# Tracked wall-climbing inspection robot

**Who needs it and why**
- Our crews inspect welds inside stainless steel process vessels, today from ropes and scaffolds.
- We want a tethered, tracked robot that carries a camera head over these walls. We build it ourselves, and crews repair it on site with hand tools.

**Work**
- Walls: polished, non-magnetic, wet, upright or overhead, with ground weld seams. They must not be scratched.
- Vessels from 1.2 m diameter, driving round and along.
- Payload 5 kg, including the camera head; at least 10 m/min.
- 0 to 50 °C, with run-off and spray.

**Size and mass, without camera head and umbilical**
- Goes in through a round 450 mm manway; at most 500 mm long.
- Aim for 8 kg; never above 10 kg.

**Must fit**
- Our 40 m umbilical: 36 V DC, 200 W nominal, 500 W peak, data and two stop loops. It is also the safety line, and drags with up to 30 N.
- Our camera head: 1 kg, centre of mass within 60 mm of its tilt axis, two M4 screws 170 mm apart, 8-pole M12 plug. The robot tilts it ±90°.

**Safety**
- The stop button halts all motion, but the robot stays on the wall.
- If power fails, it holds for at least 10 s, so that the crew can take up the line.
- Each line attachment bears 400 N, the carrying handle 280 N.

**Volume and cost**
- 40 a year.
- At most €8,000 a robot for materials and bought work, and €10,000 in all for dedicated tooling.

**Maker**
- A mid-sized equipment workshop with machining, welding, printing and assembly. Regular suppliers cover castings, sheet metal, mouldings, rubber, springs, gears, coatings and electronics.

The designer's answer:

## What the wall asks for

I size for the 10 kg limit plus 5 kg payload: 15 × 9.81 = 147 N, and 30 N of umbilical drag, so 177 N. The hold must work without magnetism, on curves and across seams.

| Choice | Option | At the brief's limits | Result |
|---|---|---|---|
| Hold | Magnets | No useful pull on non-magnetic steel | Out |
| Hold | One sliding chamber, 250 mm across | Its rim must follow 125²/1200 = 13 mm of curve; one seam vents everything | Out |
| Hold | Four sliding 100 mm cups | Rim follows 50²/1200 = 2.1 mm; a cross seam vents one row | Chosen |
| Cup height | Fixed | Cannot suit both flat and hollow walls | Out |
| Cup height | Vacuum cylinders | 162 N at 45 kPa needs a 68 mm piston a cup, and four more moving seals on the pump | Out |
| Cup height | Cam and return spring | Needs a servo a cup, but the spring works without power | Chosen |
| Body | Cast or moulded tub | Large tools use up the tooling limit at 40 a year | Out |
| Body | Flat plates with tenons | No dedicated tools | Chosen |

The cups stand in two rows, at x -89 and 65, between two belts.

## Pull without sticking fast

A relief valve holds 45 kPa, so each cup draws 7,854 mm² × 0.045 = 353 N. If all of that went through sliding rubber, the robot would hardly move. The spring therefore passes only part of it to the tracks: 3.2 N/mm × 50.5 mm = 162 N a cup on a flat wall, 646 N in all. The other 191 N presses the cup on the wall through PTFE, at the lip and on a replaceable ring.

On an upright wall the load, taken 100 mm off the surface, peels with 18 N m. With the tail down, the cups resist with 646 N × 0.033 m = 21 N m about the lower end of the belts' flat sole. Beyond that the robot rocks back onto its rollers, where the lever grows to 147 mm.

Each cup tilts ±12° on a 16 mm ball. An eccentric of 12 mm throw pushes it down 20 mm. The worst point is near 100° of cam angle: (176 + 30) N × 11.8 mm = 2.4 N m, against 2.5 N m that the servo can sustain. Friction in the rod's bushes comes on top, and the 7.5 N m stall torque has room for it. Once vacuum holds the cup, the cam turns back. A cup that lets go releases ½ × 3.2 × (68² − 45²) = 4.2 J at most, which a 10 mm thick rubber ring takes.

## Driving against its own suction

| Resistance, flat wall | Force |
|---|---|
| Weight and umbilical | 177 N |
| Cups: 4 × 191 × 0.1 | 76 N |
| Belts on their shoes: 646 × 0.2 | 129 N |
| Total | 382 N |

Each 36 V, 70 W gear motor gives 8.5 N m at the 27-tooth pulley, whose pitch radius is 43 mm: 396 N for two. Rubber at a friction of 0.7 grips with 452 N; only weight, drag and cups, 253 N, load that grip. At 267°/s the robot makes 0.2 m/s.

The pulley sits on a drum with its own 50 × 65 and 20 × 32 mm bearings, so belt pull bypasses the gear head. Its key sees about 110 MPa at the 12 N m peak, which 6061-T6 bears. The motors lie end to end, with 75 mm between their brakes.

The 50 mm belt has a 13 mm guide ridge, which runs with 0.5 mm of play a side in the wheels' grooves and between the shoes. Eccentric axles at the tail set its tension.

## A body without big tools

Four 5 mm bulkheads stand in slots in a 4 mm floor and two 3 mm rails. Each pair also guides two tappets and carries their cams. The tracks are separate units, each held by two dowels and five M5 screws, two of which also hold the tether eye.

| Pieces | Material | Process | What it asks of the shape |
|---|---|---|---|
| Side plates, trusses, tappets, manifold | 6061-T6 | Milled | Rounded pocket corners |
| Floor, bulkheads, rails, posts, bracket | 6061-T6 | Laser-cut, some edges tapped | Flat outlines, tenons |
| Drum, motor mount, rod guide | 6061-T6 | Turned | Stepped round forms |
| Rods, ball studs, axles, shafts | 7075-T6 | Turned | Pilot holes under the studs' and axles' broached hexagons |
| Pulley, idler, roller | Acetal | Turned, teeth milled | Round tooth floors for a 4 mm cutter |
| Shoes, track caps | UHMWPE, entered as HDPE | Milled or turned | Screwed, so they can be replaced |
| Tether eyes | Hard 301 stainless | Laser-cut | Flat, 3 mm |
| Shell | ABS, 1.5 mm | Vacuum-formed | 1.5° draft |
| Cup skirt | NBR on aluminium and PTFE | Compression-moulded | Film pinned through 12 holes |
| Board boxes, air tank | PA12 | Powder-printed, painted | No draft needed |
| Belly pan | PP, 0.8 mm | Laser-cut, bent hot | Straight bends |

The tether eye explains its own material. A slanting 400 N pull has a sideways part of about 200 N, which bends the two legs, together 18 mm wide, to roughly 350 MPa. Soft stainless would yield.

## Air, water and leads

Each cup breathes through its hollow rod and a 4 mm tube, past a sensor, then through a strainer and a valve. All four share a 0.65 L tank, which catches water and stores vacuum. A sensor lies on the cup's side of its strainer, so a choked cup shows as lost.

Boards sit in gasketed boxes. Leads pass their plugs through windows, which split rubber combs then close. One stop loop drops the relay that feeds all seven drives; the other blocks the motor drivers. The brakes fall in and the pump keeps running.

Motors, servos, belts, pump, capacitors, valves, sensors and bearings are bought.

## Assembly and repair on site

Belly camera, manifold and pump go on the floor first, then the lifts. A clip keeps each spring captive, so the cams go in unloaded. Then come rails, tracks, tank, boxes, belly pan, cups, camera cradle and shell.

A cup comes off with a 5 mm key put through it. For a belt, the crew takes off the outer plate, slackens the idler and removes the corner roller. Strainers and tank drain are reached from below.

## The tilting camera

Two 30-tooth gears join servo and cradle. The head needs 1 × 9.81 × 0.06 = 0.59 N m; the servo sustains 1.1 N m.

## Check against the brief

- **Wet walls, upright and overhead:** to be tested; the 0.7 grip is assumed.
- **Seams:** to be tested. Overhead with one row vented, I estimate 152 of 162 N a cup at 9.1 kg, and nothing to spare at 10 kg. Upright, the two cups left grip with 2 × 162 × 0.7 = 227 N against 177 + 38 = 215 N, a thin margin on an assumed friction. The longer lifts' springs must therefore pull harder; how much, with the umbilical's drag counted in, has to be worked out. The safety line is the backup. So it must stay taut on a self-locking reel at the vessel's top, with a shock absorber that gives below the eyes' 400 N; both have still to be worked out. The manual has the crew keep the floor below clear and drive up tail first, or the line lies across shell and camera.
- **1.2 m vessels, driving round:** met. At the front cups the wall lies (156² − 68²)/1200 = 16 mm below the pulleys' contact, which is 10 mm below the flat sole; the cup's pad reaches 14.5 mm below the sole.
- **1.2 m vessels, driving along:** missed. The wall lies (192.5² − 57.5²)/1200 = 28 mm below the belts' edges. The limit is about 2.3 m. This is the price of a wide track. The cams' throw must grow to 20 mm, for a reach of 14.5 + 2 × 8 = 30.5 mm; larger cam bearings, wider tappets, thicker rubber rings, softer springs with more preload, stronger servos and a taller body have to be worked out.
- **No scratches:** only rubber and PTFE touch the wall, as long as each cup's ring is changed before it wears by the 0.7 mm that it stands proud of the aluminium; its wear and trapped grit are to be tested.
- **5 kg payload:** to be tested; with the assumed friction a flat wall takes 382 of 396 N. At the cups' full reach a 10 kg robot needs about 401 N, just above the lasting rating and within the peak. So a gear head with more reduction has to be worked out; 12 m/min leaves room for it.
- **10 m/min:** met, 12 m/min; the tracks stand only while a servo works.
- **450 mm manway:** met; the section fits a 410 mm circle. Width is 406 mm over the nose screws.
- **500 mm length:** met, about 445 mm with the tilt servo's lead.
- **Mass:** the 8 kg aim is missed; my estimate is 9.1 kg, and the capacitors add 6 × 7.5 = 45 g. The 10 kg limit is open until the changed robot is weighed: the longer lifts and the locking servos must fit into the 0.85 kg left, and they eat up what is spare overhead; will the buyer accept more than 8 kg?
- **0 to 50 °C, spray:** to be tested.
- **Supply:** everything at work would take 5.8 A × 36 V = 209 W, above the 200 W nominal. So the controller halts the tracks while a servo works. Without a servo's 1.7 A at 12 V, driving takes 209 - 20 = 189 W: only 11 W under the limit, so not shown until it is measured. Peak is met even with everything at work, about 274 W.
- **Umbilical and camera fit:** met for the camera, by two M4 screws 170 mm apart and an 8-pole M12 socket; the umbilical's plug must suit the 8-pole socket.
- **±90° tilt:** met by the shaft and its drive, as the servo's 270° give ±135° through equal gears; room for the head's own swing is to be tested.
- **Stop:** met for the tracks, by the two loops and the brakes: each holds 17 N m at its pulley, and the load asks 177 N × 0.043 m = 7.6 N m of both. A cup that is just being pressed on may be drawn back by its spring, and only its gearing holds the camera tilt; both are to be tested. The five servos must lock without power, by worm gears; the cups' servos stand under 3 mm apart, too close for brakes.
- **10 s hold:** to be tested. At 0.1 L/min of leak a cup, the tank keeps the cups flat for (14/101) × 0.65/0.4 min = 13 s on a flat wall, but only about 5 s at full reach; after that only the lips seal. If a cup is off the wall, its valve would even open the tank to the air when power fails. So six 25 F capacitors on the power board keep pump, valves and controller running for 15 s: 12 W for the pump and about 8 W for the rest make 20 W × 15 s = 300 J. In series, from 15 V down to 6 V, they give ½ × 25/6 × (15² − 6²) = 394 J when new; a converter that passes 85% leaves 335 J, or 17 s. They charge at 5 W in about 94 s, and the controller lets nothing move before they are full.
- **400 N and 280 N pulls:** to be tested.
- **Hand-tool repair:** met for cups, belts, strainers and boards; pressed-in bearings need the workshop, so each robot comes with a box of spares: wheels on their axles and drums, with theirs fitted, and a pair of cams ready between its bulkheads, which goes in once shell, cups, belly pan, tracks, rails, tail plate, tank, boxes, handle spine and relief valve are off.
- **Cost and tooling:** not costed; quotes must be held against the €8,000 and €10,000 before release. Laser-cut plates, printed boxes, a formed shell and one small cup mould serve them.

The model below still lacks the longer lifts and the locking servos. I hold back its release for these two, the reel, the springs, the gear heads and the quotes.

design.py (build123d, millimetres) builds the pieces and their assembly, and ends with product, the parts list, where each made piece names the folder of its shop programs. Its other words: bodies: what moves as one, the first standing still; joins: how the copies of a body hold; joints: a tree, each at 0 in the pose drawn; after: joints that move first; holds_by: the pair that keeps a setting, or hand, or load; stops: copies that meet at the end of a range; couples: gears, screws, belts and cables; followers: pushed along until they touch; rolls: how it runs on the floor; springs: their two ends; cables: drawn only; order: each copy with the way it comes from, and how far; show: about six seconds of the product at work; along: threaded on before the wire is fixed; carries: the load of its use; yearly: how many are made in a year; spec: the ratings, loads, sizes and flows of such a product; drives: what moves each axis; tools: tool points with their payload. Part 1 of 5:

FILE: design.py
"""Tracked wall-climbing inspection robot: four sliding suction cups between two toothed belts. +x is the nose."""

import collections
import functools
import math

from build123d import *


RIGHT, LEFT = -1, 1
SIDES = (RIGHT, LEFT)
PITCH = {3: 0.5, 4: 0.7, 5: 0.8, 6: 1, 8: 1.25}  # metric coarse threads
CLEAR = {3: 3.4, 4: 4.5, 5: 5.5, 6: 6.6}  # clearance holes
SUNK = {3: 6.72, 4: 8.96}  # ISO 10642 heads
EDGE = 0.4  # lead-in on shafts and bores
RUNNING, TIGHT, TIGHT_IN_PLASTIC = 0.04, 0.02, 0.1  # on the diameter
DOWN = (Align.CENTER, Align.CENTER, Align.MAX)
UP = (Align.CENTER, Align.CENTER, Align.MIN)

# Tracks. Points in a track's plane are (x, height).
TRACK_Y, TRACK_GAP, PLATE_T = 167.5, 45, 10
INNER_T = 7  # the inner plates
INNER_Y, OUTER_Y = TRACK_Y - TRACK_GAP / 2, TRACK_Y + TRACK_GAP / 2  # the plates' faces inside the track
DRIVE = (141, 51.5)
IDLER_SCREW, ROLLER_SCREW = (-174, 74), (-161.5, 31)
ECCENTRIC, IDLER_SET, ROLLER_SET = 2.5, 105, -15  # turning the idler's axle slackens the belt by 7 mm, the roller's takes up 3.5; their screws clamp them
JOURNAL_D, JOURNAL_L, JOURNAL_KEY, JOURNAL_SOCKET = 6, 6.5, 3, 4  # its end in the inner plate takes a hexagon key
IDLER, ROLLER = ((x + ECCENTRIC * math.cos(math.radians(a)), z + ECCENTRIC * math.sin(math.radians(a)))
                 for (x, z), a in ((IDLER_SCREW, IDLER_SET), (ROLLER_SCREW, ROLLER_SET)))

# Belt and wheels: T10 to ISO 17396
BELT_PITCH, BELT_W, BELT_LAND, BELT_BACK, FACING_T = 10, 50, 0.92, 1.08, 2.5
TOOTH_H, TOOTH_ROOT, TOOTH_TIP, LAND_NOTCH_D = 2.5, 5.3, 3.5, 1
RIDGE_W, RIDGE_H, RIDGE_TIP, RIDGE_PLAY = 13, 5, 1.7, 0.5  # guide ridge along the belt's middle, notched like the teeth
PULLEY_TEETH, IDLER_TEETH, ROLLER_TEETH, WHEEL_W = 27, 15, 12, TRACK_GAP - 1
PULLEY_R, IDLER_R, ROLLER_R = (n * BELT_PITCH / math.tau - BELT_LAND for n in (PULLEY_TEETH, IDLER_TEETH, ROLLER_TEETH))
GROOVE_W, GROOVE_R, GROOVE_FLANK = 6.6, 2.1, 25  # round floor for a 4 mm cutter
TOP_BOW, REAR_BOW, CREST, CREST_R = 2300, 120, (-135, 102.5), 200  # at rest the stiff belt bows between its wheels; pulled straight, it still clears the frame
SOLE = FACING_T + BELT_BACK + BELT_LAND + TOOTH_H
SOLE_X, SOLE_R = (-45, 35), 120  # the run is convex, for hollow walls: with one row of cups off, the robot rocks 4 deg back or 3 deg forward, onto its wheels

# Side plates
PLATE_TOP, PLATE_BOTTOM, PLATE_CHAMFER, PLATE_BOW, PLATE_SHOULDER, SHOULDER_R = 94.5, 20.5, 1.5, 120, 101, 40
NOSE_R, TONGUE_R, TONGUE_T, RIM_ANGLE = 38.7, 33.5, 4, 70
REBATE_Z, REBATE_DEPTH, REBATE_CORNER = 90.5, 3.5, 12  # room for the belt's edges along the plates' tops and tails
WINDOW, WINDOW_SIZE, WINDOW_R, WINDOW_CHAMFER = (-4.5, 58.5), (138, 45), 5.2, 2
HATCH, HATCH_SIZE, HATCH_R = (102.5, 65), (19, 9.5), 2.2
HATCH_HOLES, HATCH_HOLE_D = [(95, 54), (117.5, 54)], 2.5
TOP_ROW, BOTTOM_ROW = 88, 29.5
UPPER_SCREWS, LOWER_SCREWS = (-140.5, -62.5, -7, 47.5, 92.5), (-118.5, -76, -20.5, 24, 68.5)
UPPER_SEATS, LOWER_SEATS = [(x, TOP_ROW) for x in UPPER_SCREWS], [(x, BOTTOM_ROW) for x in LOWER_SCREWS]
SPACER_SEATS, LOW_SPACER, SLOT = [(-122.5, 70.5), (83, 71)], (86, 32.5), (-136.5, 33)
SPARE_SEATS = [(-134, 49.5), (83.5, 46.5)]
SPARE_HOLES, SPARE_D = [(-97, 55)], 4.2
PAYLOAD_Z, PAYLOAD_X, PAYLOAD_THREAD = 87, (-118, -78, 62.5, 102.5), 5  # a probe's carrier is screwed to either outer plate, or bridges both
PAYLOAD_HOLES = [(x, PAYLOAD_Z) for x in PAYLOAD_X]
SEAT_D, SEAT_FLOOR, BUTTON_D, BUTTON_FLOOR, SEAT_CHAMFER = 6.5, 3, 8, 4.5, 1  # floors: the metal left under the heads
SLOT_SIZE, SLOT_TRAVEL, SLOT_SET = (23, 13.5), 9, 4  # a spacer is clamped in this slot, before its middle
NECKS = [((-128, 31), (LOWER_SCREWS[0], BOTTOM_ROW)), (SPARE_SEATS[1], (83.5, 53.5))]
NECK_W, NECK_DEPTH = 5, 3
POCKET_DEPTH, POCKET_R, ISLAND_D = 8, 3.2, 10
SILL_POCKETS = [[(a + 6, 23), (b - 6, 23), (b - 6, 33), (a + 6, 33)] for a, b in zip(LOWER_SCREWS, LOWER_SCREWS[1:])]
OUTER_POCKETS = [[(-166, 82), (-166, 64), (-185, 64), (-175, 44), (-141, 44), (-141, 56), (-127, 56), (-127, 44), (-119, 44), (-112, 37), (-78, 37), (-78, 82)],
                 [(90, 57), (90, 41), (95, 37), (95, 25), (117, 25), (117, 50), (100, 50), (100, 57)],
                 [(67.5, 38), (77, 38), (77, 86), (67.5, 86)], [(90, 73), (118, 73), (118, 82), (90, 82)], *SILL_POCKETS]
INNER_WINDOWS = [[(-184, 63), (-174, 43), (-150, 43), (-150, 63)], [(-153, 68), (-131, 68), (-131, 81), (-153, 81)],
                 [(-132, 46), (-119, 46), (-111, 38), (-80, 38), (-80, 81), (-98, 81), (-98, 58), (-132, 58)],
                 [(70, 41), (97, 41), (97, 64), (83, 64), (83, 51), (70, 51)], *SILL_POCKETS]
RAIL_BOLTS, RAIL_DOWELS, DOWEL_D = [(-144, 50), (98, 34.5), (100, 82)], [(-104, 72), (76, 58)], 4

# Nose caps
CAP_X, CAP_TONGUE_X, CAP_TONGUE, CAP_PLAY, CAP_ROUND = 122.5, 120.5, 19, 0.2, 5
CAP_PILLOW_R, CAP_EDGE_R = 24, 4  # the face falls away to the rim in these two arcs
CAP_SCREW_PLACES, CAP_SEAT_D, CAP_SEAT_DEPTH = [(27.5, 90), (27.5, -90), (25.5, 0)], 6, 2  # radius and angle; the front screw stands proud
DOME_R, DOME_H, DOME_BLEND = 15, 2, 8
BOSS_D, BOSS_TOP, BOSS_NECK, SMALL_SEAT, LIP_D = 38, 7, 28, 5.5, 29  # bearing boss under the cap

# Track drive, measured outward from the gear head's face
MOTOR_Y, GEAR_D, GEAR_L, MOTOR_D, MOTOR_L, BRAKE_D, BRAKE_L = INNER_Y + 7.5, 42, 70, 43, 27, 40, 18
PILOT_D, PILOT_L, MOTOR_PCD, SHAFT_D, SHAFT_L = 24, 2, 35, 12, 25
KEY_W, KEY_L, KEY_AT, KEY_SUNK, KEY_DEPTH = 4, 16, 15.5, 2.5, 1.8  # DIN 6885
BIG_BEARING, SMALL_BEARING, IDLER_BEARING = (50, 65, 7), (20, 32, 7), (12, 21, 5)  # 6810, 6804, 6801
BIG_AT, SMALL_AT = -6.5, OUTER_Y + SMALL_SEAT - SMALL_BEARING[2] - MOTOR_Y
MOUNT_FLANGE_D, MOUNT_FLANGE_T, MOUNT_PILOT_D, MOUNT_NOSE_D, MOUNT_BORE, MOUNT_WALL, MOUNT_PCD = 70, 3.5, 53, 48, 43, 4, 61
MOUNT_AT = INNER_Y - TONGUE_T - MOTOR_Y
DRUM_D, DRUM_ROOM, DRUM_WEB, DRUM_BOSS, DRUM_HOLLOW, DRUM_PCD = 70, 62, (5.5, 10.5), 23, 16.5, 46
DRUM_BORE = SHAFT_D + 0.1  # the drum runs on its two bearings, and only the key joins it to the shaft
PULLEY_WEB, PULLEY_RECESS, PULLEY_HOLE = 5.5, 68, 34
INNER_CAP_T, INNER_CAP_HOLE, INNER_CAP_ROUND = 6, 46, 3
AXLE_COLLAR, IDLER_SPAN, IDLER_BORE, SPACER_D = 13.5, 32.8, 19, 8
SHIM = (12.06, 18, 1)  # DIN 988, between each wheel bearing and its plate

# Trusses and shoes
TRUSS_H, TRUSS_WEB, TRUSS_FLANGE, TRUSS_BAR, TRUSS_R = 12, 2.5, 4, 6, 2.2
LOWER_TOP, LOWER_EDGE, UPPER_H = 36, 4, 8
UPPER_FOOT = REBATE_Z - UPPER_H  # the upper truss lies web down, and the belt's ridge runs between its flanges
LOWER_SPAN, LOWER_ROOM, LOWER_OPEN = (-124, 73), (-108, 53), 28
LOWER_BARS = [(-105, -105), (-88, -75), (-36, -49), (-9, 4), (44.5, 44.5)]
UPPER_SPAN, UPPER_ROOM, UPPER_OPEN = (-146, 98), (-152, 104), 35
UPPER_BARS = [(-143, -143), (-114, -98), (-58, -74), (-34, -18), (22, 6), (46, 62), (95, 95)]
LOWER_WELLS, LOWER_WELL_W = [(-121.5, -110.5), (55.5, 70.5)], 19
ROW_X, ROW_PITCH, ROW_D = LOWER_BARS[-1][0], 6.2, 3.5
SHOE_W = (TRACK_GAP - RIDGE_W) / 2 - RIDGE_PLAY  # the belt's ridge is guided between the two shoes
SHOE_SPAN, SHOE_SCREWS, SHOE_GRIP, SHOE_TAIL = (-118, 73), (-112, 58), 5, 7
SHOE_Y, SHOE_TOP = (TRACK_GAP - SHOE_W) / 2, LOWER_TOP - TRUSS_H

# Tether eyes
EYE, EYE_R, EYE_HOLE, EYE_T = (-207.5, 140.5), 13.5, 15.5, 3
EYE_FOOT, EYE_WINDOW = [(-198, 66), (-154, 66), (-154, 79)], [(-208.5, 124), (-197.5, 92), (-171, 92), (-194.5, 129)]
EYE_BOLTS = [(-187, 75), (-162, 75)]

# Chassis
RAIL_T, FLOOR_T, FLOOR_Z, FLOOR_Y, BULKHEAD_T, BULKHEAD_TOP = 3, 4, 44, 88, 5, 132
RAIL_Y = INNER_Y - INNER_T - RAIL_T  # inner face
CUP_X, CUP_Y, CHEEK = (-89, 65), 57.5, 24  # a bulkhead stands CHEEK before and behind each pair of cups
CUPS = [(x, side * CUP_Y) for x in CUP_X for side in SIDES]
BULKHEADS = [x + way * CHEEK for x in CUP_X for way in (-1, 1)]
MID_X = sum(CUP_X) / 2
FLOOR_SCREWS, RAIL_SCREWS, CHORD_Z, POST_W, STRIP_W = (-82, 0, 82), (52, 90), (52, 109), 11, 12
TENON_W, TENON_L, TENON_PLAY, FLOOR_TENON_Y, RAIL_TENON_Z = 12, 2.5, 0.2, 45, 71  # bulkheads and tail plate are located in slots
CABLE_WAYS, CABLE_WAY_TOP = [(7, 36), (66, 86)], 120
FLOOR_WINDOWS, FLOOR_BAR = [(-30, -2), (19, 29), (39, 77)], 6  # between the strips that carry manifold, camera and pump
SPINE_T, SPINE_SCREWS, SPINE_POST = 10, (115, 126), 9
TAIL_Z, TAIL_T, TAIL_SCREWS = 62, 5, (-178, -152)
UNDER_FLOOR, UNDER_TAIL = FLOOR_Z - FLOOR_T, TAIL_Z - TAIL_T

# Belly pan: it keeps run-off and the belts' spray from the motors, the pump and the valves, and drains by its holes
PAN_T, PAN_BEND, PAN_STANDOFF, PAN_SCREW_Y = 0.8, 2, (3, 5.5, 15, 6), 100
PAN_Z, PAN_X, PAN_Y = FLOOR_Z - PAN_STANDOFF[2] - PAN_T, (-172, 152), RAIL_Y - 0.5
PAN_SIDE_X, PAN_SILL, PAN_TAB_TOP, PAN_TAB_PLAY, PAN_RAMP, PAN_NOSE = (-166, 91), FLOOR_Z - 1, 89, 1.5, 45, [(158, PAN_Y), (185, 55)]
PAN_CUP_HOLE, PAN_PLAY = 48, 1
PAN_SCREWS = [(x, side * PAN_SCREW_Y) for x in BULKHEADS for side in SIDES]

# Suction cups and their lifts
CUP_D, CUP_LIP_Z, CUP_DOME, SKIRT_T, SKIRT_BORE = 100, 3, 2.5, (1, 1.8), 50  # the rubber is only a skirt round the insert's stiff plate
FILM_BORE, FILM_T, FILM_KEYS, FILM_KEY_D, FILM_KEY_PCD = 60, 0.5, 12, 3, 66.5  # the lip seals and slides on PTFE, whose root is pinned between rubber and insert
PAD_D, PAD_BORE, PAD_T, PAD_SLIT = 66, 50, 2, 5  # drawn flat, the cup slides on a ring of PTFE, whose slit lets the air through
PAD_BEAD, PAD_PLAY = 0.5, 0.2  # the slit is pinched shut to spring the ring's bead into its groove, or out when it is worn
INSERT_D, INSERT_EDGE, INSERT_RECESS, INSERT_HUB_D, INSERT_H, INSERT_PORT = 72, 1.3, 1.3, 32, 12.5, 10
INSERT_FOOT = CUP_DOME + PAD_T - INSERT_RECESS
BALL_D, BALL_END, BALL_TILT, BALL_SEAL, SEAL_GROOVE = 16, 6.8, 12, (16, 1.5), (18.4, 2)  # the cup tilts and swivels on its stud's ball
BALL_Z = INSERT_H - SEAL_GROOVE[1] / 2
BALL_CAP_D, BALL_CAP_T, BALL_CAP_MOUTH, BALL_CAP_PCD, BALL_CAP_THREAD, HEAD_ROOM = 38, 5.5, 13.2, 25, 5.5, 2
STUD_NECK_D, STUD_NECK, STUD_THREAD, STUD_THREAD_L, STUD_BORE = 8.5, 8.5, 6, 10, 3
STUD_KEY, STUD_SOCKET = 5, 5  # a hexagon key, put through the cup, tightens the stud to 2 N m; the lift stays together when a cup is changed
CUP_BUFFER, CAM_CLEAR = (20, BALL_CAP_D, 10), 4  # a cup that lets go lands on this rubber ring, which takes the spring's 4 J in 3.6 mm, short of the cam; it also levels the parked cup
ROD_D, ROD_BORE, ROD_THREAD, ROD_THREAD_L = 10, 4, 8, 10
ROD_CLIP, CLIP_GROOVE_W, CLIP_MOUTH = (8, 16, 1), 1.1, 6.5  # DIN 6799; without a cup it holds the spring, with the tappet level with the parked cam
THROW, OVERTRAVEL, CAM_SHOULDER, CAM_HUB_D, CAM_SHAFT_D, CAM_PIN = 12, 3, (38, 1.5), 15, 8, 3
CAM_BEARING, CAM_HOLE, CAM_HOLE_D = (35, 47, 7), (3.5, 0), 13  # 6807; its outer ring rolls on the tappet
KEEPER, KEEPER_WASHER, KEEPER_THREAD = (14.5, 0), (3.2, 9, 0.8), 6  # an ISO 7093 washer holds the inner ring against the cam's shoulder
GUIDE_D, GUIDE_FLANGE_D, GUIDE_FLANGE_T, GUIDE_PCD, GUIDE_TOP = 18, 30.5, 4, 25, 60.5  # its flange centres the spring
ROD_BUSH, CAM_BUSH, TILT_BUSH = (10, 12, 10, 18), (8, 10, 5.5, 15), (6, 8, 6, 12)  # bore, outside, length, flange
BUSH_FLANGE_T, GUIDE_PLAY = 1, 0.3
STUD_Z, BUFFER_Z = CUP_LIP_Z + BALL_Z, CUP_LIP_Z + INSERT_H + BALL_CAP_T
ROD_Z, BUFFER_SEAT_Z = STUD_Z + STUD_NECK, BUFFER_Z + CUP_BUFFER[2]
CLIP_Z = BUFFER_SEAT_Z - BUSH_FLANGE_T - CAM_CLEAR - ROD_CLIP[2]
CAM_STROKE = 2 * THROW - CAM_CLEAR
STROKE = CAM_STROKE + OVERTRAVEL
TAPPET_Z = GUIDE_TOP + BUSH_FLANGE_T + STROKE
TAPPET_BOSS_D, TAPPET_BOSS, TAPPET_SEAT, TAPPET_PLATE, TAPPET_H = 14, 8, 10, 13, 20
TAPPET_SIZE, TAPPET_RIB, TAPPET_PORT = (42, 38), 12, 15
CAM_Z = TAPPET_Z + TAPPET_H + CAM_CLEAR + CAM_BEARING[1] / 2 - THROW
SPRING_WIRE, SPRING_D, SPRING_COILS, SPRING_FREE = 3, 38, 6, 95.5  # ends closed and ground; 3.2 N/mm: 144 N parked, 162 N with the cup flat on a flat wall, 218 N at the stop
SPRING_L = TAPPET_Z + TAPPET_SEAT - FLOOR_Z

# Standard servo, from the underside of its ears, with a round metal horn
SERVO_L, SERVO_W, SERVO_EARS, SERVO_EAR_T, SERVO_UP, SERVO_DOWN, SERVO_AXIS = 40.4, 20, 54.5, 2.5, 10, 26.7, 10.1
SERVO_MID = SERVO_AXIS - SERVO_L / 2
SERVO_HOLES = [(SERVO_MID + x, y) for x in (-24.75, 24.75) for y in (-5, 5)]
HORN_D, HORN_TOP, HORN_T, HORN_PCD, HORN_BOSS = 22, 17, 3, 15, 8
SERVO_SPACER, COUPLING_T = 20, 3
SERVO_STANDOFF = (4, 7, SERVO_SPACER, 8)  # thread, across flats, length, stud
SERVO_X = CHEEK + BULKHEAD_T / 2 + SERVO_SPACER + SERVO_EAR_T  # from the cup to the underside of the ears

# Vacuum
MANIFOLD, MANIFOLD_SIZE, STATIONS = (MID_X, -48), (66, 34, 24), (-24, -8, 24, 8)
GALLERY, BRANCH_Z, VALVE_PORT_D, VALVE_SCREW_Y, MANIFOLD_SCREWS = (5, 17.5), 10, 2, 13, [(-16, 10), (16, 10)]
STRAINER_THREAD, STRAINER_THREAD_L, STRAINER_HEAD, THIMBLE_D, THIMBLE_L = 10, 5, (13, 4), 6, 20  # M10 x 1; each comes out through the belly
VALVE_SIZE, VALVE_BASE, FILTER_L, CHECK_L, SENSOR_L, RELIEF_L, FITTING_L, TUBE_D = (13, 33, 26), 4, 30, 22, 22, 22, 16.7, 4
PUMP, PUMP_FEET, PUMP_FOOT_T, BUFFER_D, BUFFER_H = (MID_X, 58), (60, 48), 3, 10, 10
PUMP_INLET, PUMP_OUTLET = ((18, way * 19, 38) for way in (-1, 1))
EXHAUST = (PUMP[0] + PUMP_OUTLET[0], 112)
TANK_SIZE, TANK_WALL, TANK_ROUND = (38, 220, 98), 1.5, 10  # water trap and vacuum reserve, 0.65 L
STAY_D, STAY_PITCH, STAY_COUNT, TANK_SLEEVE, TANK_GRIP = 3.5, (30, 25), (6, 3), 9.5, 4  # the tank's screws end inside the bulkhead, clear of the tappets
TANK_INLET, TANK_OUTLET, TANK_BOSS, SNORKEL_D = (-30, -24), (0, 16), (12, 9), 7.5  # the outlet draws from the tank's middle, which stays dry in every attitude up to 0.2 L
TANK_INSERT, DRAIN_INSERT = (5, 6, 6), (10, 11, 8)  # thread, outside, length; heat-set in each port, whose seal seats on the tank round it
DRAIN_BOSS, DRAIN_PLUG = (20, 7), (17, 4, 8)  # the plug's head, and its thread's length
BELLY_SIZE, BELLY_SCREWS = (34, 34, 16), [(-12, 8), (12, 8)]

# Boards
BOARD_T, BOARD_R, STANDOFF_H, BOARD_SIZE, BOARD_Y, BOARD_HOLE_Y = 1.6, 2, 6, (114, 82), 58, 28
BOARD_HOLES = [(x - MID_X, y) for x in BULKHEADS[1:3] for y in (-BOARD_HOLE_Y, BOARD_HOLE_Y)]
DRIVER_SIZE, DRIVER_Z, DRIVER_HOLES = (76, 56), 109, [(-20, 17), (20, 17), (0, -23)]
PLUG_H, BOARD_STANDOFF = 8, (3, 5.5, STANDOFF_H, 6)
CELL_D, CELL_L, CELLS = 16, 26, [(x, y) for x in (-7.5, 9, 25.5) for y in (-15.25, 1.25)]  # the pump's capacitors stand on the power board, between its leads
POWER_PLUGS = {"inlet": (-50, -20.5), "left drive": (49, -2), "right drive": (39, -14), "controller": (22, -31), "video": (-42, 35),
               "head": (-24, 35), "stop": (2, 35)}
CONTROL_PLUGS = {"power": (30, 31), "link": (-48, 14), "stop": (-38, 27), "pump": (-10, 33), "lights": (6, 33), "tilt": (-48, -2),
                 "servo 1": (-38, -34), "servo 2": (-38, -24), "servo 3": (38, -34), "servo 4": (38, -24),
                 "right drive": (50, -9), "left drive": (50, 11),
                 **{f"{name} {k}": (x + 14 * n, y) for name, x, y in (("sensor", -24, -33), ("valve", -17, -23)) for n, k in enumerate((1, 2, 4, 3))}}
DRIVER_PLUGS = {"supply": (-30, 8), "signal": (0, 22), "phases": (-22, -20), "feedback": (21, -21)}
LINK, LINK_SIZE, LINK_SCREWS, LINK_EAR_T = (84, 84), (60, 26, 18), [(-35, 0), (35, 0)], 2
LINK_NUT = [(4.2, -0.9, 0), (6.3, 0, 1.5)]  # self-clinching, in the rear panel
PANEL_X, PANEL_T, PANEL_W, PANEL_TOP, PANEL_FOOT, PANEL_SCREWS = -185, 1.5, 250, 100, 15, (-119, 0, 119)
SOCKET, SOCKET_D, GROMMET, GROMMET_D = (30, 82), 20, (-42, 88), 10
HEAD_SOCKET, HEAD_SOCKET_D = (-12, 87), 16  # M12 A-coded to IEC 61076-2-101, for the camera head

# Sealed boxes for the boards
BOX_WALL, BOX_PLAY, BOX_RIM, BOX_RIM_T, BOX_H, LEAD_Z = 1.2, 1, 4.2, 2, 35, 25
GASKET_T, GASKET_GAP, LID_T, LID_SPIGOT, LID_PLAY, LID_RIB, DRIVER_LID_RIB = 3, 2, 1.5, 4, 0.3, 3.5, 8
LUG_AT, LUG_D, LUG_H, LUG_WEB, LUG_PILOT = 7.5, 6.4, 10, 3, 2.3
BOX_LUGS, POWER_LID_TURN = [(0, -12), (90, 0), (180, 12), (270, 0)], 180  # the large lids' screws between their corners
# The plugs go through a frame and an entry's window. Two rubber combs are laid round the leads, and the frame's screws draw them into the entry,
# which squeezes them by 11% across their joint and by 0.6 mm along it.
ENTRY, ENTRY_R, ENTRY_LAP, ENTRY_LEDGE, ENTRY_LEAD_IN, ENTRY_WALL = (28, 13), 1, 1, 3, 1.2, 2
COMB, COMB_T, FRAME_T, FRAME_SCREWS = (28.6, 7.3), 5, 3.5, [(-18.5, 0), (18.5, 0)]
END_COMB, SHORT_COMB, SIDE_COMB = (4, 4, 6.5), (3, 4, 8), (6, 3, 4.4)  # leads, their diameter and pitch
CONTROL_COMBS = [(180, -17.5, END_COMB, ["pump", "stop", "link", "tilt"]), (0, 17.5, END_COMB, ["right drive", "left drive", "lights", "power"]),  # the way it faces, and its place along that wall
                 (270, -30, SIDE_COMB, ["servo 2", "servo 1", "sensor 1", "valve 1", "sensor 2", "valve 2"]),
                 (270, 30, SIDE_COMB, ["sensor 4", "valve 4", "sensor 3", "valve 3", "servo 3", "servo 4"])]
POWER_COMBS = [(180, 17.5, END_COMB, ["video", "head", "stop", "inlet"]), (0, -17.5, SHORT_COMB, ["controller", "right drive", "left drive"])]
DRIVER_COMBS = [(90, 10.5, END_COMB, ["signal", "feedback", "phases", "supply"])]
CONTROL_WAYS = {"pump": [(-42, 29, 34)], "lights": [(40, 24, 34)], "power": [(42, 29, 30)], "right drive": [(50, 1, 27)], "tilt": [(-51, 2, 25)],  # under the lids, the jackets are stripped
                "sensor 4": [(15, -35, 28)], "valve 2": [(-16, -32, 30)], "valve 4": [(17, -31, 28)]}
POWER_WAYS = {"video": [(-44, 2, 34)], "head": [(-37, 2, 33)], "stop": [(-33, -5, 32)], "controller": [(36, -28, 32)]}
DRIVER_WAYS = {"feedback": [(13, -12, 31), (5, 0, 32)], "phases": [(-15, 14, 33)]}
SLUG_D, SLUG_T, SLUG_PLAY, GAP_PAD_T = 24, 6, 0.3, 1.5  # each driver's heat goes through a gap pad and an aluminium slug, sealed in its box's floor, to the bulkhead

# Camera tilt. The camera head, which brings the pan axis, is not fitted; its two screws wait in the shaft.
TILT, POST_X, POST_TOP, POST_Y, POST_T, POST_NOTCH = (-226.5, 110.5), (-236, -219), 117.5, 123.5, 5, (-232.5, 2)
HUB_D, HUB_L, HUB_ROUND, HUB_Y = 31, 13, 3, 105
TILT_SHAFT_D, TILT_SEAT_D, TILT_FLAT, CAMERA_SCREW_Y = 12, 8, 3, 85
TILT_END, END_WASHER = POST_Y + POST_T + 1.5, (3.2, 7, 0.5)  # ISO 7089
MODULE, GEAR_TEETH, GEAR_W, GEAR_HUB_D, GEAR_HUB_L, BACKLASH = 1, 30, 5, 24, 8, 0.15
TILT_SERVO_Y, TILT_SERVO_Z = -81, TILT[1] - MODULE * GEAR_TEETH
BRACKET_T, BRACKET_SCREWS = 5, (-230, -200)

# Handle
HANDLE_AT, HANDLE_LEAN = (-73, 179), 3.4
HANDLE_L, HANDLE_W, HANDLE_H, HANDLE_FOOT, HANDLE_GRIP, HANDLE_SCREWS, HANDLE_SEAT = 109, 21, 35.5, 15.5, 5.5, 93.5, 8
HANDLE_TAPER, HANDLE_WELL, HANDLE_WELL_Z, HANDLE_WELL_R = 2.5, (14, 16), 15, 6  # a round-backed well over each screw

# Shell
SHELL_WALL, SHELL_DRAFT, SHELL_HEM = 1.5, 1.5, 35
SHELL_SIDE = RAIL_Y + RAIL_T + SHELL_WALL
SHELL_SCREWS, SHELL_SCREW_Z, SHELL_SCREW_HOLE, SHELL_POST_HOLE = (-104.5, 92.5), 118.5, 5, 14.5
SHELL_SEAT_Z = SHELL_SCREW_Z + 8  # the shell's inner face lies on the rails' ears, which end here
SHELL_NUT = (4, 7.1, 6)  # self-clinching standoff in the rail
SHELL_PLAN = [(-201, SHELL_SIDE), (162, SHELL_SIDE), (187.5, 55)]  # half the outline at the rails' ears
SHELL_CORNER, SHELL_EDGE = 16, 7
CHANNEL_FLOOR, CHANNEL_TOP, CREASE, ROOF_CROWN = 17, 30, 95, 1.5
ROOF_ROWS = [  # x, top, the channel's depth, height where the shoulder meets the side
    (-210, 135, 4, 130), (-175, 163, 5.5, 146.5), (-140, 177.5, 6.5, 152.5), (-105, 185, 7.5, 155.5), (-70, 188, 8, 157.5), (-35, 189.5, 8.5, 158.5),
    (0, 188.5, 8, 158.5), (35, 185.5, 7.5, 156.5), (70, 179, 7, 152), (105, 169.5, 6.5, 144.5), (140, 156, 5, 132), (175, 137, 2, 113), (210, 112, 0, 88)]
RECESS_Y, RECESS_FOOT, RECESS_LEAN, RECESS_RAMP, RECESS_EDGE = 131, (-156, 100), 24, 7, 4  # room for the tether eyes
RECESS_TOP = 134  # the step leans only so far up, so that the shell springs off its tool
SIDE_TRIM, NOSE_TRIM, TRIM_Y, TRIM_SLOPE_X, TRIM_STEP_X = 96, 87, 134, 150, 159


# ---------------------------------------------------------------- features and outlines

def polar(centre, radius, angle):
    return centre[0] + radius * math.cos(math.radians(angle)), centre[1] + radius * math.sin(math.radians(angle))


def ring_of(diameter, count, start=0, centre=(0, 0)):
    return [polar(centre, diameter / 2, start + 360 * k / count) for k in range(count)]


def towards(origin, z_dir, x_dir=None):
    """The place at origin whose z axis points along z_dir."""
    return Plane(origin, x_dir or ((0, 1, 0) if abs(z_dir[0]) > 0.9 else (1, 0, 0)), z_dir).location


def on_top(points, z):
    return Locations(*[(x, y, z) for x, y in points])


def bore(diameter, depth):
    Cylinder(diameter / 2, depth, align=DOWN, mode=Mode.SUBTRACT)


def sink(diameter, across):
    """A 90 degree countersink that opens a hole's mouth."""
    Cone(diameter / 2, across / 2, (across - diameter) / 2, align=DOWN, mode=Mode.SUBTRACT)


def tap(size, depth):
    """A blind thread, and the core hole's run-out under it."""
    bore(size, depth)
    bore(core(size), depth + 2 * PITCH[size])


def core(size):
    return round(size - PITCH[size], 1)


def lathe_line(steps, inside=False):
    """(radius, z) corners of a stepped outside or bore, from (diameter, from, to) steps; each edge that stands out is broken."""
    points, way = [], -1 if inside else 1
    for k, (d, z0, z1) in enumerate(steps):
        for z, other, inward in ((z0, k - 1, 1), (z1, k + 1, -1)):
            rise = way * (d - steps[other][0]) / 2 if 0 <= other < len(steps) else 1
            broken = [(d / 2 - way * EDGE, z), (d / 2, z + inward * EDGE)][::inward]
            points += broken if rise > EDGE + 0.1 and d else [(d / 2, z)]
    return points


def turned(outside, inside=None):
    """The half section between a stepped outside and a stepped bore."""
    line = lathe_line(outside)
    back = lathe_line(inside, True) if inside else [(0, line[0][1]), (0, line[-1][1])]
    with BuildSketch(Plane.XZ) as half:
        Polygon(*line, *back[::-1], align=None)
    return half.sketch


def rounded(points, radius):
    with BuildSketch() as shape:
        with BuildLine():
            Polyline(*points, close=True)
        make_face()
        fillet(shape.vertices(), radius)
    return shape.sketch


def wrap(wheels):
    """The loop round (centre, radius, bow) wheels, counter-clockwise; bow is the radius of the run to the next wheel, or None.
    Gives (centre, radius, from angle, to angle) for each arc; straight runs lie between arcs that don't meet."""
    runs = []
    for (a, ra, bow), (b, rb, _) in zip(wheels, wheels[1:] + wheels[:1]):
        far, heading = math.dist(a, b), math.degrees(math.atan2(b[1] - a[1], b[0] - a[0]))
        if bow:
            leave = heading - 180 + math.degrees(math.acos(((bow - ra) ** 2 + far ** 2 - (bow - rb) ** 2) / (2 * far * (bow - ra))))
            centre = polar(a, ra - bow, leave)
            runs.append((leave, math.degrees(math.atan2(b[1] - centre[1], b[0] - centre[0])), centre))
        else:
            leave = heading - math.degrees(math.acos((ra - rb) / far))
            runs.append((leave, leave, None))
    arcs = []
    for (centre, radius, bow), before, (leave, meet, middle) in zip(wheels, runs[-1:] + runs[:-1], runs):
        arcs.append((centre, radius, before[1], before[1] + (leave - before[1]) % 360))
        if bow:
            arcs.append((middle, bow, leave, leave + (meet - leave) % 360))
    return arcs


def loop_face(arcs, grow=0):
    edges = []
    for (centre, radius, a0, a1), (next_centre, next_radius, next_a0, _) in zip(arcs, arcs[1:] + arcs[:1]):
        edges.append(Edge.make_three_point_arc(*(polar(centre, radius + grow, a) for a in (a0, (a0 + a1) / 2, a1))))
        end, start = polar(centre, radius + grow, a1), polar(next_centre, next_radius + grow, next_a0)
        if math.dist(end, start) > 0.001:
            edges.append(Edge.make_line(end, start))
    return Face(Wire(edges))


# ---------------------------------------------------------------- belts and wheels

TIP_TO_PITCH = BELT_LAND + TOOTH_H
BELT_ARCS = wrap([(DRIVE, PULLEY_R + BELT_LAND, TOP_BOW), ((CREST[0], CREST[1] - CREST_R), CREST_R, None), (IDLER, IDLER_R + BELT_LAND, REAR_BOW),
                  (ROLLER, ROLLER_R + BELT_LAND, None), *[((x, SOLE + SOLE_R), SOLE_R + TIP_TO_PITCH, None) for x in SOLE_X]])


def belt_runs():
    """(length, centre or start point, start angle, radius or None) of each arc and straight of the pitch line."""
    runs = []
    for (centre, radius, a0, a1), (next_centre, next_radius, next_a0, _) in zip(BELT_ARCS, BELT_ARCS[1:] + BELT_ARCS[:1]):
        end = polar(centre, radius, a1)
        runs += [(radius * math.radians(a1 - a0), centre, a0, radius), (math.dist(end, polar(next_centre, next_radius, next_a0)), end, a1, None)]
    return runs


BELT_LENGTH = sum(run[0] for run in belt_runs())
BELT_TEETH = round(BELT_LENGTH / BELT_PITCH)


def belt_teeth(ahead=0):
    """Point on the pitch line and outward angle of each tooth, or of the place so many pitches ahead of it; one tooth sits at the pulley's front."""
    first, teeth = BELT_ARCS[0][1] * math.radians(-BELT_ARCS[0][2] % 360), []
    for k in range(BELT_TEETH):
        s = (first + (k + ahead) * BELT_LENGTH / BELT_TEETH) % BELT_LENGTH
        for length, point, angle, radius in belt_runs():
            if s < length:
                angle += math.degrees(s / radius) if radius else 0
                teeth.append((polar(point, radius, angle) if radius else polar(point, s, angle + 90), angle))
                break
            s -= length
    return teeth


IDLER_PHASE, ROLLER_PHASE = (min(belt_teeth(), key=lambda tooth: math.dist(tooth[0], point))[1] for point in (polar(IDLER, IDLER_R, 150), polar(ROLLER, ROLLER_R, 240)))


def make_belt():
    with BuildPart() as belt:
        with BuildSketch():
            add(loop_face(BELT_ARCS, BELT_BACK))
            add(loop_face(BELT_ARCS, -BELT_LAND), mode=Mode.SUBTRACT)
            with Locations(*[Location(point, angle) for point, angle in belt_teeth()]):
                Polygon((0, -TOOTH_ROOT / 2), (0, TOOTH_ROOT / 2), (-BELT_LAND, TOOTH_ROOT / 2), (-TIP_TO_PITCH, TOOTH_TIP / 2),
                        (-TIP_TO_PITCH, -TOOTH_TIP / 2), (-BELT_LAND, -TOOTH_ROOT / 2), align=None)
            with Locations(*[polar(point, -BELT_LAND, angle) for point, angle in belt_teeth(0.5)]):
                Circle(LAND_NOTCH_D / 2, mode=Mode.SUBTRACT)
        extrude(amount=BELT_W / 2, both=True)
        with BuildSketch():
            with Locations(*[Location(point, angle) for point, angle in belt_teeth()]):
                Polygon((-TIP_TO_PITCH, -TOOTH_TIP / 2), (-TIP_TO_PITCH, TOOTH_TIP / 2), (-BELT_LAND - RIDGE_H, RIDGE_TIP / 2), (-BELT_LAND - RIDGE_H, -RIDGE_TIP / 2), align=None)
        extrude(amount=RIDGE_W / 2, both=True)
    return belt.part


def make_belt_facing():
    with BuildPart() as facing:
        with BuildSketch():
            add(loop_face(BELT_ARCS, BELT_BACK + FACING_T))
            add(loop_face(BELT_ARCS, BELT_BACK), mode=Mode.SUBTRACT)
        extrude(amount=BELT_W / 2, both=True)
    return facing.part


def groove_points(radius):
    """One tooth space on the +x axis: mouth, flank's foot and floor, for the side y > 0."""
    sin, cos = math.sin(math.radians(GROOVE_FLANK)), math.cos(math.radians(GROOVE_FLANK))
    rim = math.sqrt(radius ** 2 - GROOVE_W ** 2 / 4)
    centre = rim - (GROOVE_W / 2 - GROOVE_R / cos) * cos / sin
    return (rim + 2 * cos, GROOVE_W / 2 + 2 * sin), (centre - GROOVE_R * sin, GROOVE_R * cos), (centre - GROOVE_R, 0)


def grooves(radius, teeth):
    mouth, foot, floor = groove_points(radius)
    with BuildSketch() as one:
        with BuildLine():
            Polyline(foot, mouth, (mouth[0], -mouth[1]), (foot[0], -foot[1]))
            ThreePointArc((foot[0], -foot[1]), floor, foot)
        make_face()
    with BuildSketch() as spaces:
        with PolarLocations(0, teeth):
            add(one.sketch)
    return spaces.sketch


def rim_steps(diameter, groove_depth):
    """A wheel's rim, with the groove for the belt's ridge."""
    half, groove = WHEEL_W / 2, RIDGE_W / 2 + RIDGE_PLAY
    return [(diameter, -half, -groove), (diameter - 2 * groove_depth, -groove, groove), (diameter, groove, half)]


WHEEL_AT = TRACK_Y - MOTOR_Y
PULLEY_SEAT = DRUM_WEB[1] - WHEEL_AT
PULLEY_STEPS = (rim_steps(2 * PULLEY_R, RIDGE_H + RIDGE_PLAY),
                [(DRUM_D, -WHEEL_W / 2, PULLEY_SEAT), (PULLEY_HOLE, PULLEY_SEAT, PULLEY_SEAT + PULLEY_WEB),
                 (PULLEY_RECESS, PULLEY_SEAT + PULLEY_WEB, WHEEL_W / 2)])
IDLER_SEATS = [(IDLER_BEARING[1] - TIGHT_IN_PLASTIC, -WHEEL_W / 2, -IDLER_SPAN / 2), (IDLER_BORE, -IDLER_SPAN / 2, IDLER_SPAN / 2),
               (IDLER_BEARING[1] - TIGHT_IN_PLASTIC, IDLER_SPAN / 2, WHEEL_W / 2)]
IDLER_STEPS = (rim_steps(2 * IDLER_R, RIDGE_H + RIDGE_PLAY), IDLER_SEATS)
ROLLER_STEPS = (rim_steps(2 * ROLLER_R, RIDGE_H + RIDGE_PLAY), IDLER_SEATS)
DRUM_SCREWS = ring_of(DRUM_PCD, 6)


def make_pulley():
    with BuildPart() as pulley:
        revolve(turned(*PULLEY_STEPS), Axis.Z)
        extrude(grooves(PULLEY_R, PULLEY_TEETH), WHEEL_W, both=True, mode=Mode.SUBTRACT)
        with on_top(DRUM_SCREWS, PULLEY_SEAT + PULLEY_WEB):
            bore(CLEAR[4], PULLEY_WEB)
    return pulley.part


def make_idler():
    with BuildPart() as idler:
        revolve(turned(*IDLER_STEPS), Axis.Z)
        extrude(grooves(IDLER_R, IDLER_TEETH), WHEEL_W, both=True, mode=Mode.SUBTRACT)
    return idler.part


def make_corner_roller():
    with BuildPart() as roller:
        revolve(turned(*ROLLER_STEPS), Axis.Z)
        extrude(grooves(ROLLER_R, ROLLER_TEETH), WHEEL_W, both=True, mode=Mode.SUBTRACT)
    return roller.part


AXLE_STEPS = [(IDLER_BEARING[0] + TIGHT / 2, -TRACK_GAP / 2, -IDLER_SPAN / 2), (AXLE_COLLAR, -IDLER_SPAN / 2, IDLER_SPAN / 2),
              (IDLER_BEARING[0] + TIGHT / 2, IDLER_SPAN / 2, TRACK_GAP / 2)]
AXLE_THREAD, SPACER_THREAD = 9, 9
JOURNAL_END, JOURNAL_PILOT, JOURNAL_PILOT_L = -TRACK_GAP / 2 - JOURNAL_L, JOURNAL_KEY + 0.1, JOURNAL_SOCKET + 1.5


def make_eccentric_axle():
    with BuildPart() as axle:
        revolve(turned(AXLE_STEPS), Axis.Z)
        with on_top([(-ECCENTRIC, 0)], JOURNAL_END):
            Cylinder((JOURNAL_D - RUNNING) / 2, JOURNAL_L, align=UP)
        chamfer(axle.edges().sort_by(Axis.Z)[0], EDGE)
        with Locations(towards((-ECCENTRIC, 0, JOURNAL_END), (0, 0, -1))):
            bore(JOURNAL_PILOT, JOURNAL_PILOT_L)
        extrude(Pos(-ECCENTRIC, 0) * key_socket(JOURNAL_KEY, 0, JOURNAL_END), JOURNAL_SOCKET, mode=Mode.SUBTRACT)
        with on_top([(-ECCENTRIC, 0)], TRACK_GAP / 2):
            tap(4, AXLE_THREAD)
    return axle.part


SPACER_STEPS = [(SPACER_D, -TRACK_GAP / 2, TRACK_GAP / 2)]


def make_track_spacer():
    with BuildPart() as spacer:
        revolve(turned(SPACER_STEPS), Axis.Z)
        with Locations(*[towards((0, 0, way * TRACK_GAP / 2), (0, 0, way)) for way in (-1, 1)]):
            tap(3, SPACER_THREAD)
    return spacer.part


# ---------------------------------------------------------------- track drive

# The drum bearing's turning outer ring is pressed in tight enough for 50 C; its standing inner ring slides on the mount.
MOUNT_BACK = MOUNT_AT - MOUNT_FLANGE_T
MOUNT_STEPS = ([(MOUNT_FLANGE_D, MOUNT_BACK, MOUNT_AT), (MOUNT_PILOT_D - RUNNING, MOUNT_AT, BIG_AT),
                (BIG_BEARING[0] - TIGHT, BIG_AT, BIG_AT + BIG_BEARING[2]), (MOUNT_NOSE_D, BIG_AT + BIG_BEARING[2], MOUNT_WALL)],
               [(MOUNT_BORE, MOUNT_BACK, 0), (PILOT_D, 0, MOUNT_WALL)])
MOTOR_SCREWS, MOUNT_SCREWS, INNER_CAP_SCREWS = ring_of(MOTOR_PCD, 4, 45), ring_of(MOUNT_PCD, 3), ring_of(MOUNT_PCD, 3, 60)


def make_motor_mount():
    with BuildPart() as mount:
        revolve(turned(*MOUNT_STEPS), Axis.Z)
        with on_top(MOTOR_SCREWS, MOUNT_WALL):
            bore(CLEAR[4], MOUNT_WALL)
            sink(CLEAR[4], SUNK[4])
        with on_top(MOUNT_SCREWS + INNER_CAP_SCREWS, MOUNT_AT):
            bore(CLEAR[3], MOUNT_FLANGE_T)
        with Locations(*[towards((x, y, MOUNT_BACK), (0, 0, -1)) for x, y in MOUNT_SCREWS]):
            sink(CLEAR[3], SUNK[3])
    return mount.part


DRUM_END = SMALL_AT + SMALL_BEARING[2]
DRUM_STEPS = ([(DRUM_D - 2 * RUNNING, BIG_AT, DRUM_WEB[1]), (DRUM_BOSS, DRUM_WEB[1], SMALL_AT), (SMALL_BEARING[0] + TIGHT / 2, SMALL_AT, DRUM_END)],
              [(BIG_BEARING[1] - 2 * TIGHT, BIG_AT, BIG_AT + BIG_BEARING[2]), (DRUM_ROOM, BIG_AT + BIG_BEARING[2], DRUM_WEB[0]), (DRUM_BORE, DRUM_WEB[0], SHAFT_L),
               (DRUM_HOLLOW, SHAFT_L, DRUM_END)])


def make_drive_drum():
    with BuildPart() as drum:
        revolve(turned(*DRUM_STEPS), Axis.Z)
        with BuildSketch(Plane.XY.offset(DRUM_WEB[0])):
            Rectangle(SHAFT_D / 2 + KEY_DEPTH, KEY_W, align=(Align.MIN, Align.CENTER))  # DIN 6885 keyway
        extrude(amount=SHAFT_L - DRUM_WEB[0], mode=Mode.SUBTRACT)
        with on_top(DRUM_SCREWS, DRUM_WEB[1]):
            bore(4, DRUM_WEB[1] - DRUM_WEB[0])
    return drum.part


def make_gear_motor():
    steps = [(BRAKE_D, -GEAR_L - MOTOR_L - BRAKE_L, -GEAR_L - MOTOR_L), (MOTOR_D, -GEAR_L - MOTOR_L, -GEAR_L), (GEAR_D, -GEAR_L, 0), (PILOT_D - RUNNING, 0, PILOT_L)]
    with BuildPart() as motor:
        revolve(turned(steps), Axis.Z)
        with on_top([(0, 0)], PILOT_L):
            bore(SHAFT_D + 0.02, 12)
        with on_top([(0, 0)], PILOT_L - 12):  # the output's planet carrier runs here
            bore(20.1, 6)
        with on_top(MOTOR_SCREWS, 0):
            bore(4, 9)
    return motor.part


def key_outline():
    with BuildSketch(Plane((SHAFT_D / 2 - KEY_SUNK, 0, KEY_AT), (0, 0, 1), (1, 0, 0))) as key:
        SlotOverall(KEY_L, KEY_W - 0.02)
    return key.sketch


def make_gear_motor_shaft():
    with BuildPart() as shaft:
        revolve(turned([(20, PILOT_L - 18, PILOT_L - 12), (SHAFT_D - 0.02, PILOT_L - 12, SHAFT_L)]), Axis.Z)
        extrude(key_outline(), KEY_W, mode=Mode.SUBTRACT)
    return shaft.part


def make_parallel_key():
    with BuildPart() as key:
        extrude(key_outline(), KEY_W)
    return key.part


def bearing_ring(size, outer):
    """A ring of a sealed ball bearing; the outer one carries the seals."""
    d, outside, width = size
    split = d + 0.32 * (outside - d)
    with BuildPart() as ring:
        revolve(turned([(outside, 0, width)], [(split + 0.1, 0, width)]) if outer else turned([(split, 0, width)], [(d, 0, width)]), Axis.Z)
        if outer:
            for z in (0, width - 0.3):
                with BuildSketch(Plane.XY.offset(z)):
                    Circle((d + 0.72 * (outside - d)) / 2)
                extrude(amount=0.3, mode=Mode.SUBTRACT)
    return ring.part


# ---------------------------------------------------------------- side plates and caps; z = 0 is the face inside the track

PLATE_ARCS = wrap([(DRIVE, NOSE_R, None), ((PLATE_SHOULDER, PLATE_TOP - SHOULDER_R), SHOULDER_R, None),
                   (IDLER_SCREW, PLATE_TOP - IDLER_SCREW[1], PLATE_BOW), (ROLLER_SCREW, ROLLER_SCREW[1] - PLATE_BOTTOM, None)])


def plate_outline():
    return loop_face(PLATE_ARCS)

def plate_blank(outer):
    """The plate's outline: flat along the bottom, round at the nose; an outer plate's nose leaves room for its cap's rim."""
    with BuildSketch() as blank:
        add(plate_outline())
        with Locations((DRIVE[0], PLATE_BOTTOM)):
            Rectangle(400, 20, align=(Align.MAX, Align.MAX), mode=Mode.SUBTRACT)
        if outer:
            Polygon(DRIVE, (DRIVE[0] - 9, 0), (200, 0), (200, 110), polar(DRIVE, 60, RIM_ANGLE), align=None, mode=Mode.SUBTRACT)
            with Locations((DRIVE[0] - 10, PLATE_BOTTOM)):
                Rectangle(10, 20, align=(Align.MIN, Align.MIN))
        with Locations(DRIVE):
            Circle(TONGUE_R if outer else NOSE_R)
        notches = [polar(DRIVE, TONGUE_R, RIM_ANGLE)] if outer else []
        notches.append((DRIVE[0] - math.sqrt((TONGUE_R if outer else NOSE_R) ** 2 - (DRIVE[1] - PLATE_BOTTOM) ** 2), PLATE_BOTTOM))
        fillet([blank.vertices().sort_by_distance(point)[0] for point in notches], POCKET_R)
        add(box_of(CAP_X, 200, REBATE_Z, 110, POCKET_R), mode=Mode.SUBTRACT)
    return blank.sketch


def plate_land():
    """What the rebate leaves of a plate's back: it lies inside the taut belt's teeth at every setting of the axles."""
    return loop_face(wrap([(DRIVE, REBATE_Z - DRIVE[1], None), (IDLER_SCREW, REBATE_Z - IDLER_SCREW[1], None), (ROLLER_SCREW, REBATE_CORNER, None)]))


def cap_room(back=0):
    """All that lies before the joint between plate and nose cap."""
    x, tongue, y = CAP_X + back, CAP_TONGUE_X + back, DRIVE[1]
    half = CAP_TONGUE - back / 2
    with BuildSketch() as room:
        Polygon((x, 0), (200, 0), (200, 110), (x, 110), (x, y + half + x - tongue), (tongue, y + half), (tongue, y - half), (x, y - half - x + tongue), align=None)
        fillet([v for v in room.vertices() if 0 < v.Y < 110], POCKET_R)
    return room.sketch


def tongue_floor():
    """Where an outer plate is thinned for its cap: all round the bearing's boss."""
    with BuildSketch() as floor:
        add(cap_room())
        with Locations(DRIVE):
            Circle(BOSS_D / 2, mode=Mode.SUBTRACT)
            Rectangle(BOSS_D, BOSS_NECK, align=(Align.MAX, Align.CENTER), mode=Mode.SUBTRACT)
        fillet([v for v in floor.vertices() if abs(abs(v.Y - DRIVE[1]) - BOSS_NECK / 2) < 0.01], POCKET_R)
    return floor.sketch


def chamfered(sketch, floor, size, top):
    """The cutter for a recess in the plate's face, with its chamfer."""
    with BuildPart() as recess:
        extrude(Pos(0, 0, floor) * sketch, top - floor, dir=(0, 0, 1))
        loft([Pos(0, 0, top - size) * sketch, Pos(0, 0, top) * offset(sketch, size, mode=Mode.PRIVATE)], ruled=True)
    return recess.part


def plate_recesses(outer):
    """Name, outline, floor and chamfer of each recess that is milled from the plate's face."""
    found = [("window", Pos(*WINDOW) * RectangleRounded(*WINDOW_SIZE, WINDOW_R), 0, WINDOW_CHAMFER),
             ("slot seat", Pos(*SLOT) * SlotOverall(*SLOT_SIZE), SEAT_FLOOR, SEAT_CHAMFER)]
    if outer:
        found.append(("hatch", Pos(*HATCH) * RectangleRounded(*HATCH_SIZE, HATCH_R), 0, SEAT_CHAMFER))
        for a, b in NECKS:
            found.append(("neck", SlotCenterPoint(((a[0] + b[0]) / 2, (a[1] + b[1]) / 2), b, NECK_W), PLATE_T - NECK_DEPTH, SEAT_CHAMFER))
    return found


def plate_pockets(outer):
    """Blind in the back of an outer plate, right through an inner one."""
    with BuildSketch() as pockets:
        for points in OUTER_POCKETS if outer else INNER_WINDOWS:
            add(rounded(points, POCKET_R))
        if outer:
            with Locations(SPACER_SEATS[0]):
                Circle(ISLAND_D / 2, mode=Mode.SUBTRACT)
    return pockets.sketch


def plate_rim():
    """The outline that the face's chamfer follows."""
    with BuildSketch() as rim:
        add(plate_outline())
        with Locations((DRIVE[0] + 40, PLATE_BOTTOM)):
            Rectangle(400, 20, align=(Align.MAX, Align.MAX), mode=Mode.SUBTRACT)
    return rim.sketch


CAP_SCREWS, AXLE_SEATS = [polar(DRIVE, *place) for place in CAP_SCREW_PLACES], [IDLER_SCREW, ROLLER_SCREW]
NOSE_STEP_R, NOSE_SEAT_D = NOSE_R + 1, SMALL_BEARING[1]  # H7: the plate slides off its bearing for a belt change


@functools.cache
def side_plate(outer):
    top = PLATE_T if outer else INNER_T
    cutters = [chamfered(*recess[1:], top) for recess in plate_recesses(outer)]
    rebate = plate_outline() - plate_land()
    with BuildPart() as plate:
        extrude(plate_rim(), top)
        chamfer(plate.edges().group_by(Axis.Z)[-1], PLATE_CHAMFER)
        extrude(plate_blank(outer), TONGUE_T)
        extrude(plate_blank(outer), top, mode=Mode.INTERSECT)
        extrude(rebate, REBATE_DEPTH, dir=(0, 0, 1), mode=Mode.SUBTRACT)
        if outer:
            extrude(Pos(0, 0, BOSS_TOP) * cap_room(), top, dir=(0, 0, 1), mode=Mode.SUBTRACT)
            extrude(Pos(0, 0, TONGUE_T) * tongue_floor(), top, dir=(0, 0, 1), mode=Mode.SUBTRACT)
            with on_top([DRIVE], 0):
                Cylinder(NOSE_SEAT_D / 2, SMALL_SEAT, align=UP, mode=Mode.SUBTRACT)
                Cylinder(LIP_D / 2, top, align=UP, mode=Mode.SUBTRACT)
            with on_top(CAP_SCREWS, TONGUE_T):
                bore(3, TONGUE_T)
            with on_top(SPARE_HOLES, top):
                bore(SPARE_D, top)
                sink(SPARE_D, SPARE_D + 2 * SEAT_CHAMFER)
            with on_top(PAYLOAD_HOLES, top):
                bore(PAYLOAD_THREAD, top)
                sink(PAYLOAD_THREAD, SPARE_D + 2 * SEAT_CHAMFER)
            with on_top(HATCH_HOLES, top):
                bore(HATCH_HOLE_D, top)
                sink(HATCH_HOLE_D, HATCH_HOLE_D + 1)
        else:
            with on_top([DRIVE], top):
                bore(2 * NOSE_STEP_R, top - TONGUE_T)
                bore(MOUNT_PILOT_D, top)
            with on_top(ring_of(MOUNT_PCD, 6, centre=DRIVE), TONGUE_T):
                bore(3, TONGUE_T)
            with on_top(RAIL_BOLTS + EYE_BOLTS, top):
                bore(5, top)
            with on_top(RAIL_DOWELS, top):
                bore(DOWEL_D - TIGHT, top)
            with Locations(*[towards((*point, 0), (0, 0, -1)) for point in AXLE_SEATS]):
                bore(JOURNAL_D, top)
                sink(JOURNAL_D, JOURNAL_D + 2 * EDGE)
        with Locations(towards((*DRIVE, 0), (0, 0, -1))) if outer else on_top([DRIVE], TONGUE_T):
            seat = NOSE_SEAT_D if outer else MOUNT_PILOT_D
            sink(seat, seat + 2 * EDGE)
        add(cutters, mode=Mode.SUBTRACT)
        for points, floor in ((LOWER_SEATS + SPACER_SEATS + SPARE_SEATS * outer, SEAT_FLOOR), (UPPER_SEATS, BUTTON_FLOOR)):
            with on_top(points, top):
                bore(CLEAR[3], top)
                bore(SEAT_D, top - floor)
                sink(SEAT_D, SEAT_D + 2 * SEAT_CHAMFER)
        for points, size in [([LOW_SPACER], 3)] + [(AXLE_SEATS, 4)] * outer:
            with on_top(points, top):
                bore(CLEAR[size], top)
                bore(BUTTON_D, top - BUTTON_FLOOR)
                sink(BUTTON_D, BUTTON_D + 2 * SEAT_CHAMFER)
        with BuildSketch():
            with Locations(SLOT):
                SlotCenterToCenter(SLOT_TRAVEL, CLEAR[3])
        extrude(amount=top, mode=Mode.SUBTRACT)
        extrude(plate_pockets(outer), POCKET_DEPTH, dir=(0, 0, 1), mode=Mode.SUBTRACT)
    return plate.part


def other_hand(piece):
    with BuildPart() as mirrored:
        add(mirror(piece, Plane.XZ, mode=Mode.PRIVATE))
    return mirrored.part


def make_outer_plate_right():
    return side_plate(True)


def make_outer_plate_left():
    return other_hand(side_plate(True))


def make_inner_plate_right():
    return other_hand(side_plate(False))


def make_inner_plate_left():
    return side_plate(False)


def cap_outline():
    """The cap's edge, run on behind its joint with the plate."""
    with BuildSketch() as outline:
        add(plate_outline())
        Polygon((-220, 0), (-220, 110), (CAP_X - 12, 110), (CAP_X - 12, PLATE_BOTTOM), (CAP_X + 5, PLATE_BOTTOM), (CAP_X + 16, 9), (CAP_X + 16, 0), align=None, mode=Mode.SUBTRACT)
        fillet([v for v in outline.vertices() if CAP_X < v.X < CAP_X + 16 and v.Y < DRIVE[1]], 8)
    return outline.sketch


def cap_hollow():
    """The room for the plate's tongue: all but the rim round the front."""
    with BuildSketch() as hollow:
        Polygon(DRIVE, polar(DRIVE, 60, RIM_ANGLE - 8), (100, 115), (100, 0), (DRIVE[0], 0), align=None)
        with Locations(DRIVE):
            Circle(TONGUE_R + CAP_PLAY)
    return hollow.sketch


def boss_room():
    with BuildSketch() as room:
        with Locations((DRIVE[0] - BOSS_D / 4, DRIVE[1])):
            SlotCenterToCenter(BOSS_D / 2, BOSS_D + 2 * CAP_PLAY)
    return room.sketch


def dome_section():
    """Half the dome, with its blend into the cap's face; also the radius of its sphere."""
    sphere = (DOME_R ** 2 + DOME_H ** 2) / (2 * DOME_H) - DOME_BLEND
    lean = math.degrees(math.asin(DOME_R / (sphere + DOME_BLEND)))
    meet = polar((0, PLATE_T + DOME_H - sphere), sphere, 90 - lean)
    with BuildSketch(Plane.XZ) as dome:
        with BuildLine():
            RadiusArc((0, PLATE_T + DOME_H), meet, sphere)
            RadiusArc(meet, (DOME_R, PLATE_T), -DOME_BLEND)
            Polyline((DOME_R, PLATE_T), (0, PLATE_T), (0, PLATE_T + DOME_H))
        make_face()
    return dome.sketch, sphere


PILLOW_LEAN = math.degrees(math.acos((CAP_PILLOW_R - CAP_ROUND) / (CAP_PILLOW_R - CAP_EDGE_R)))
EDGE_CENTRE = (-CAP_EDGE_R, PLATE_T - CAP_ROUND)  # outward from the cap's edge, and height
PILLOW_CENTRE = polar(EDGE_CENTRE, CAP_EDGE_R - CAP_PILLOW_R, 90 - PILLOW_LEAN)
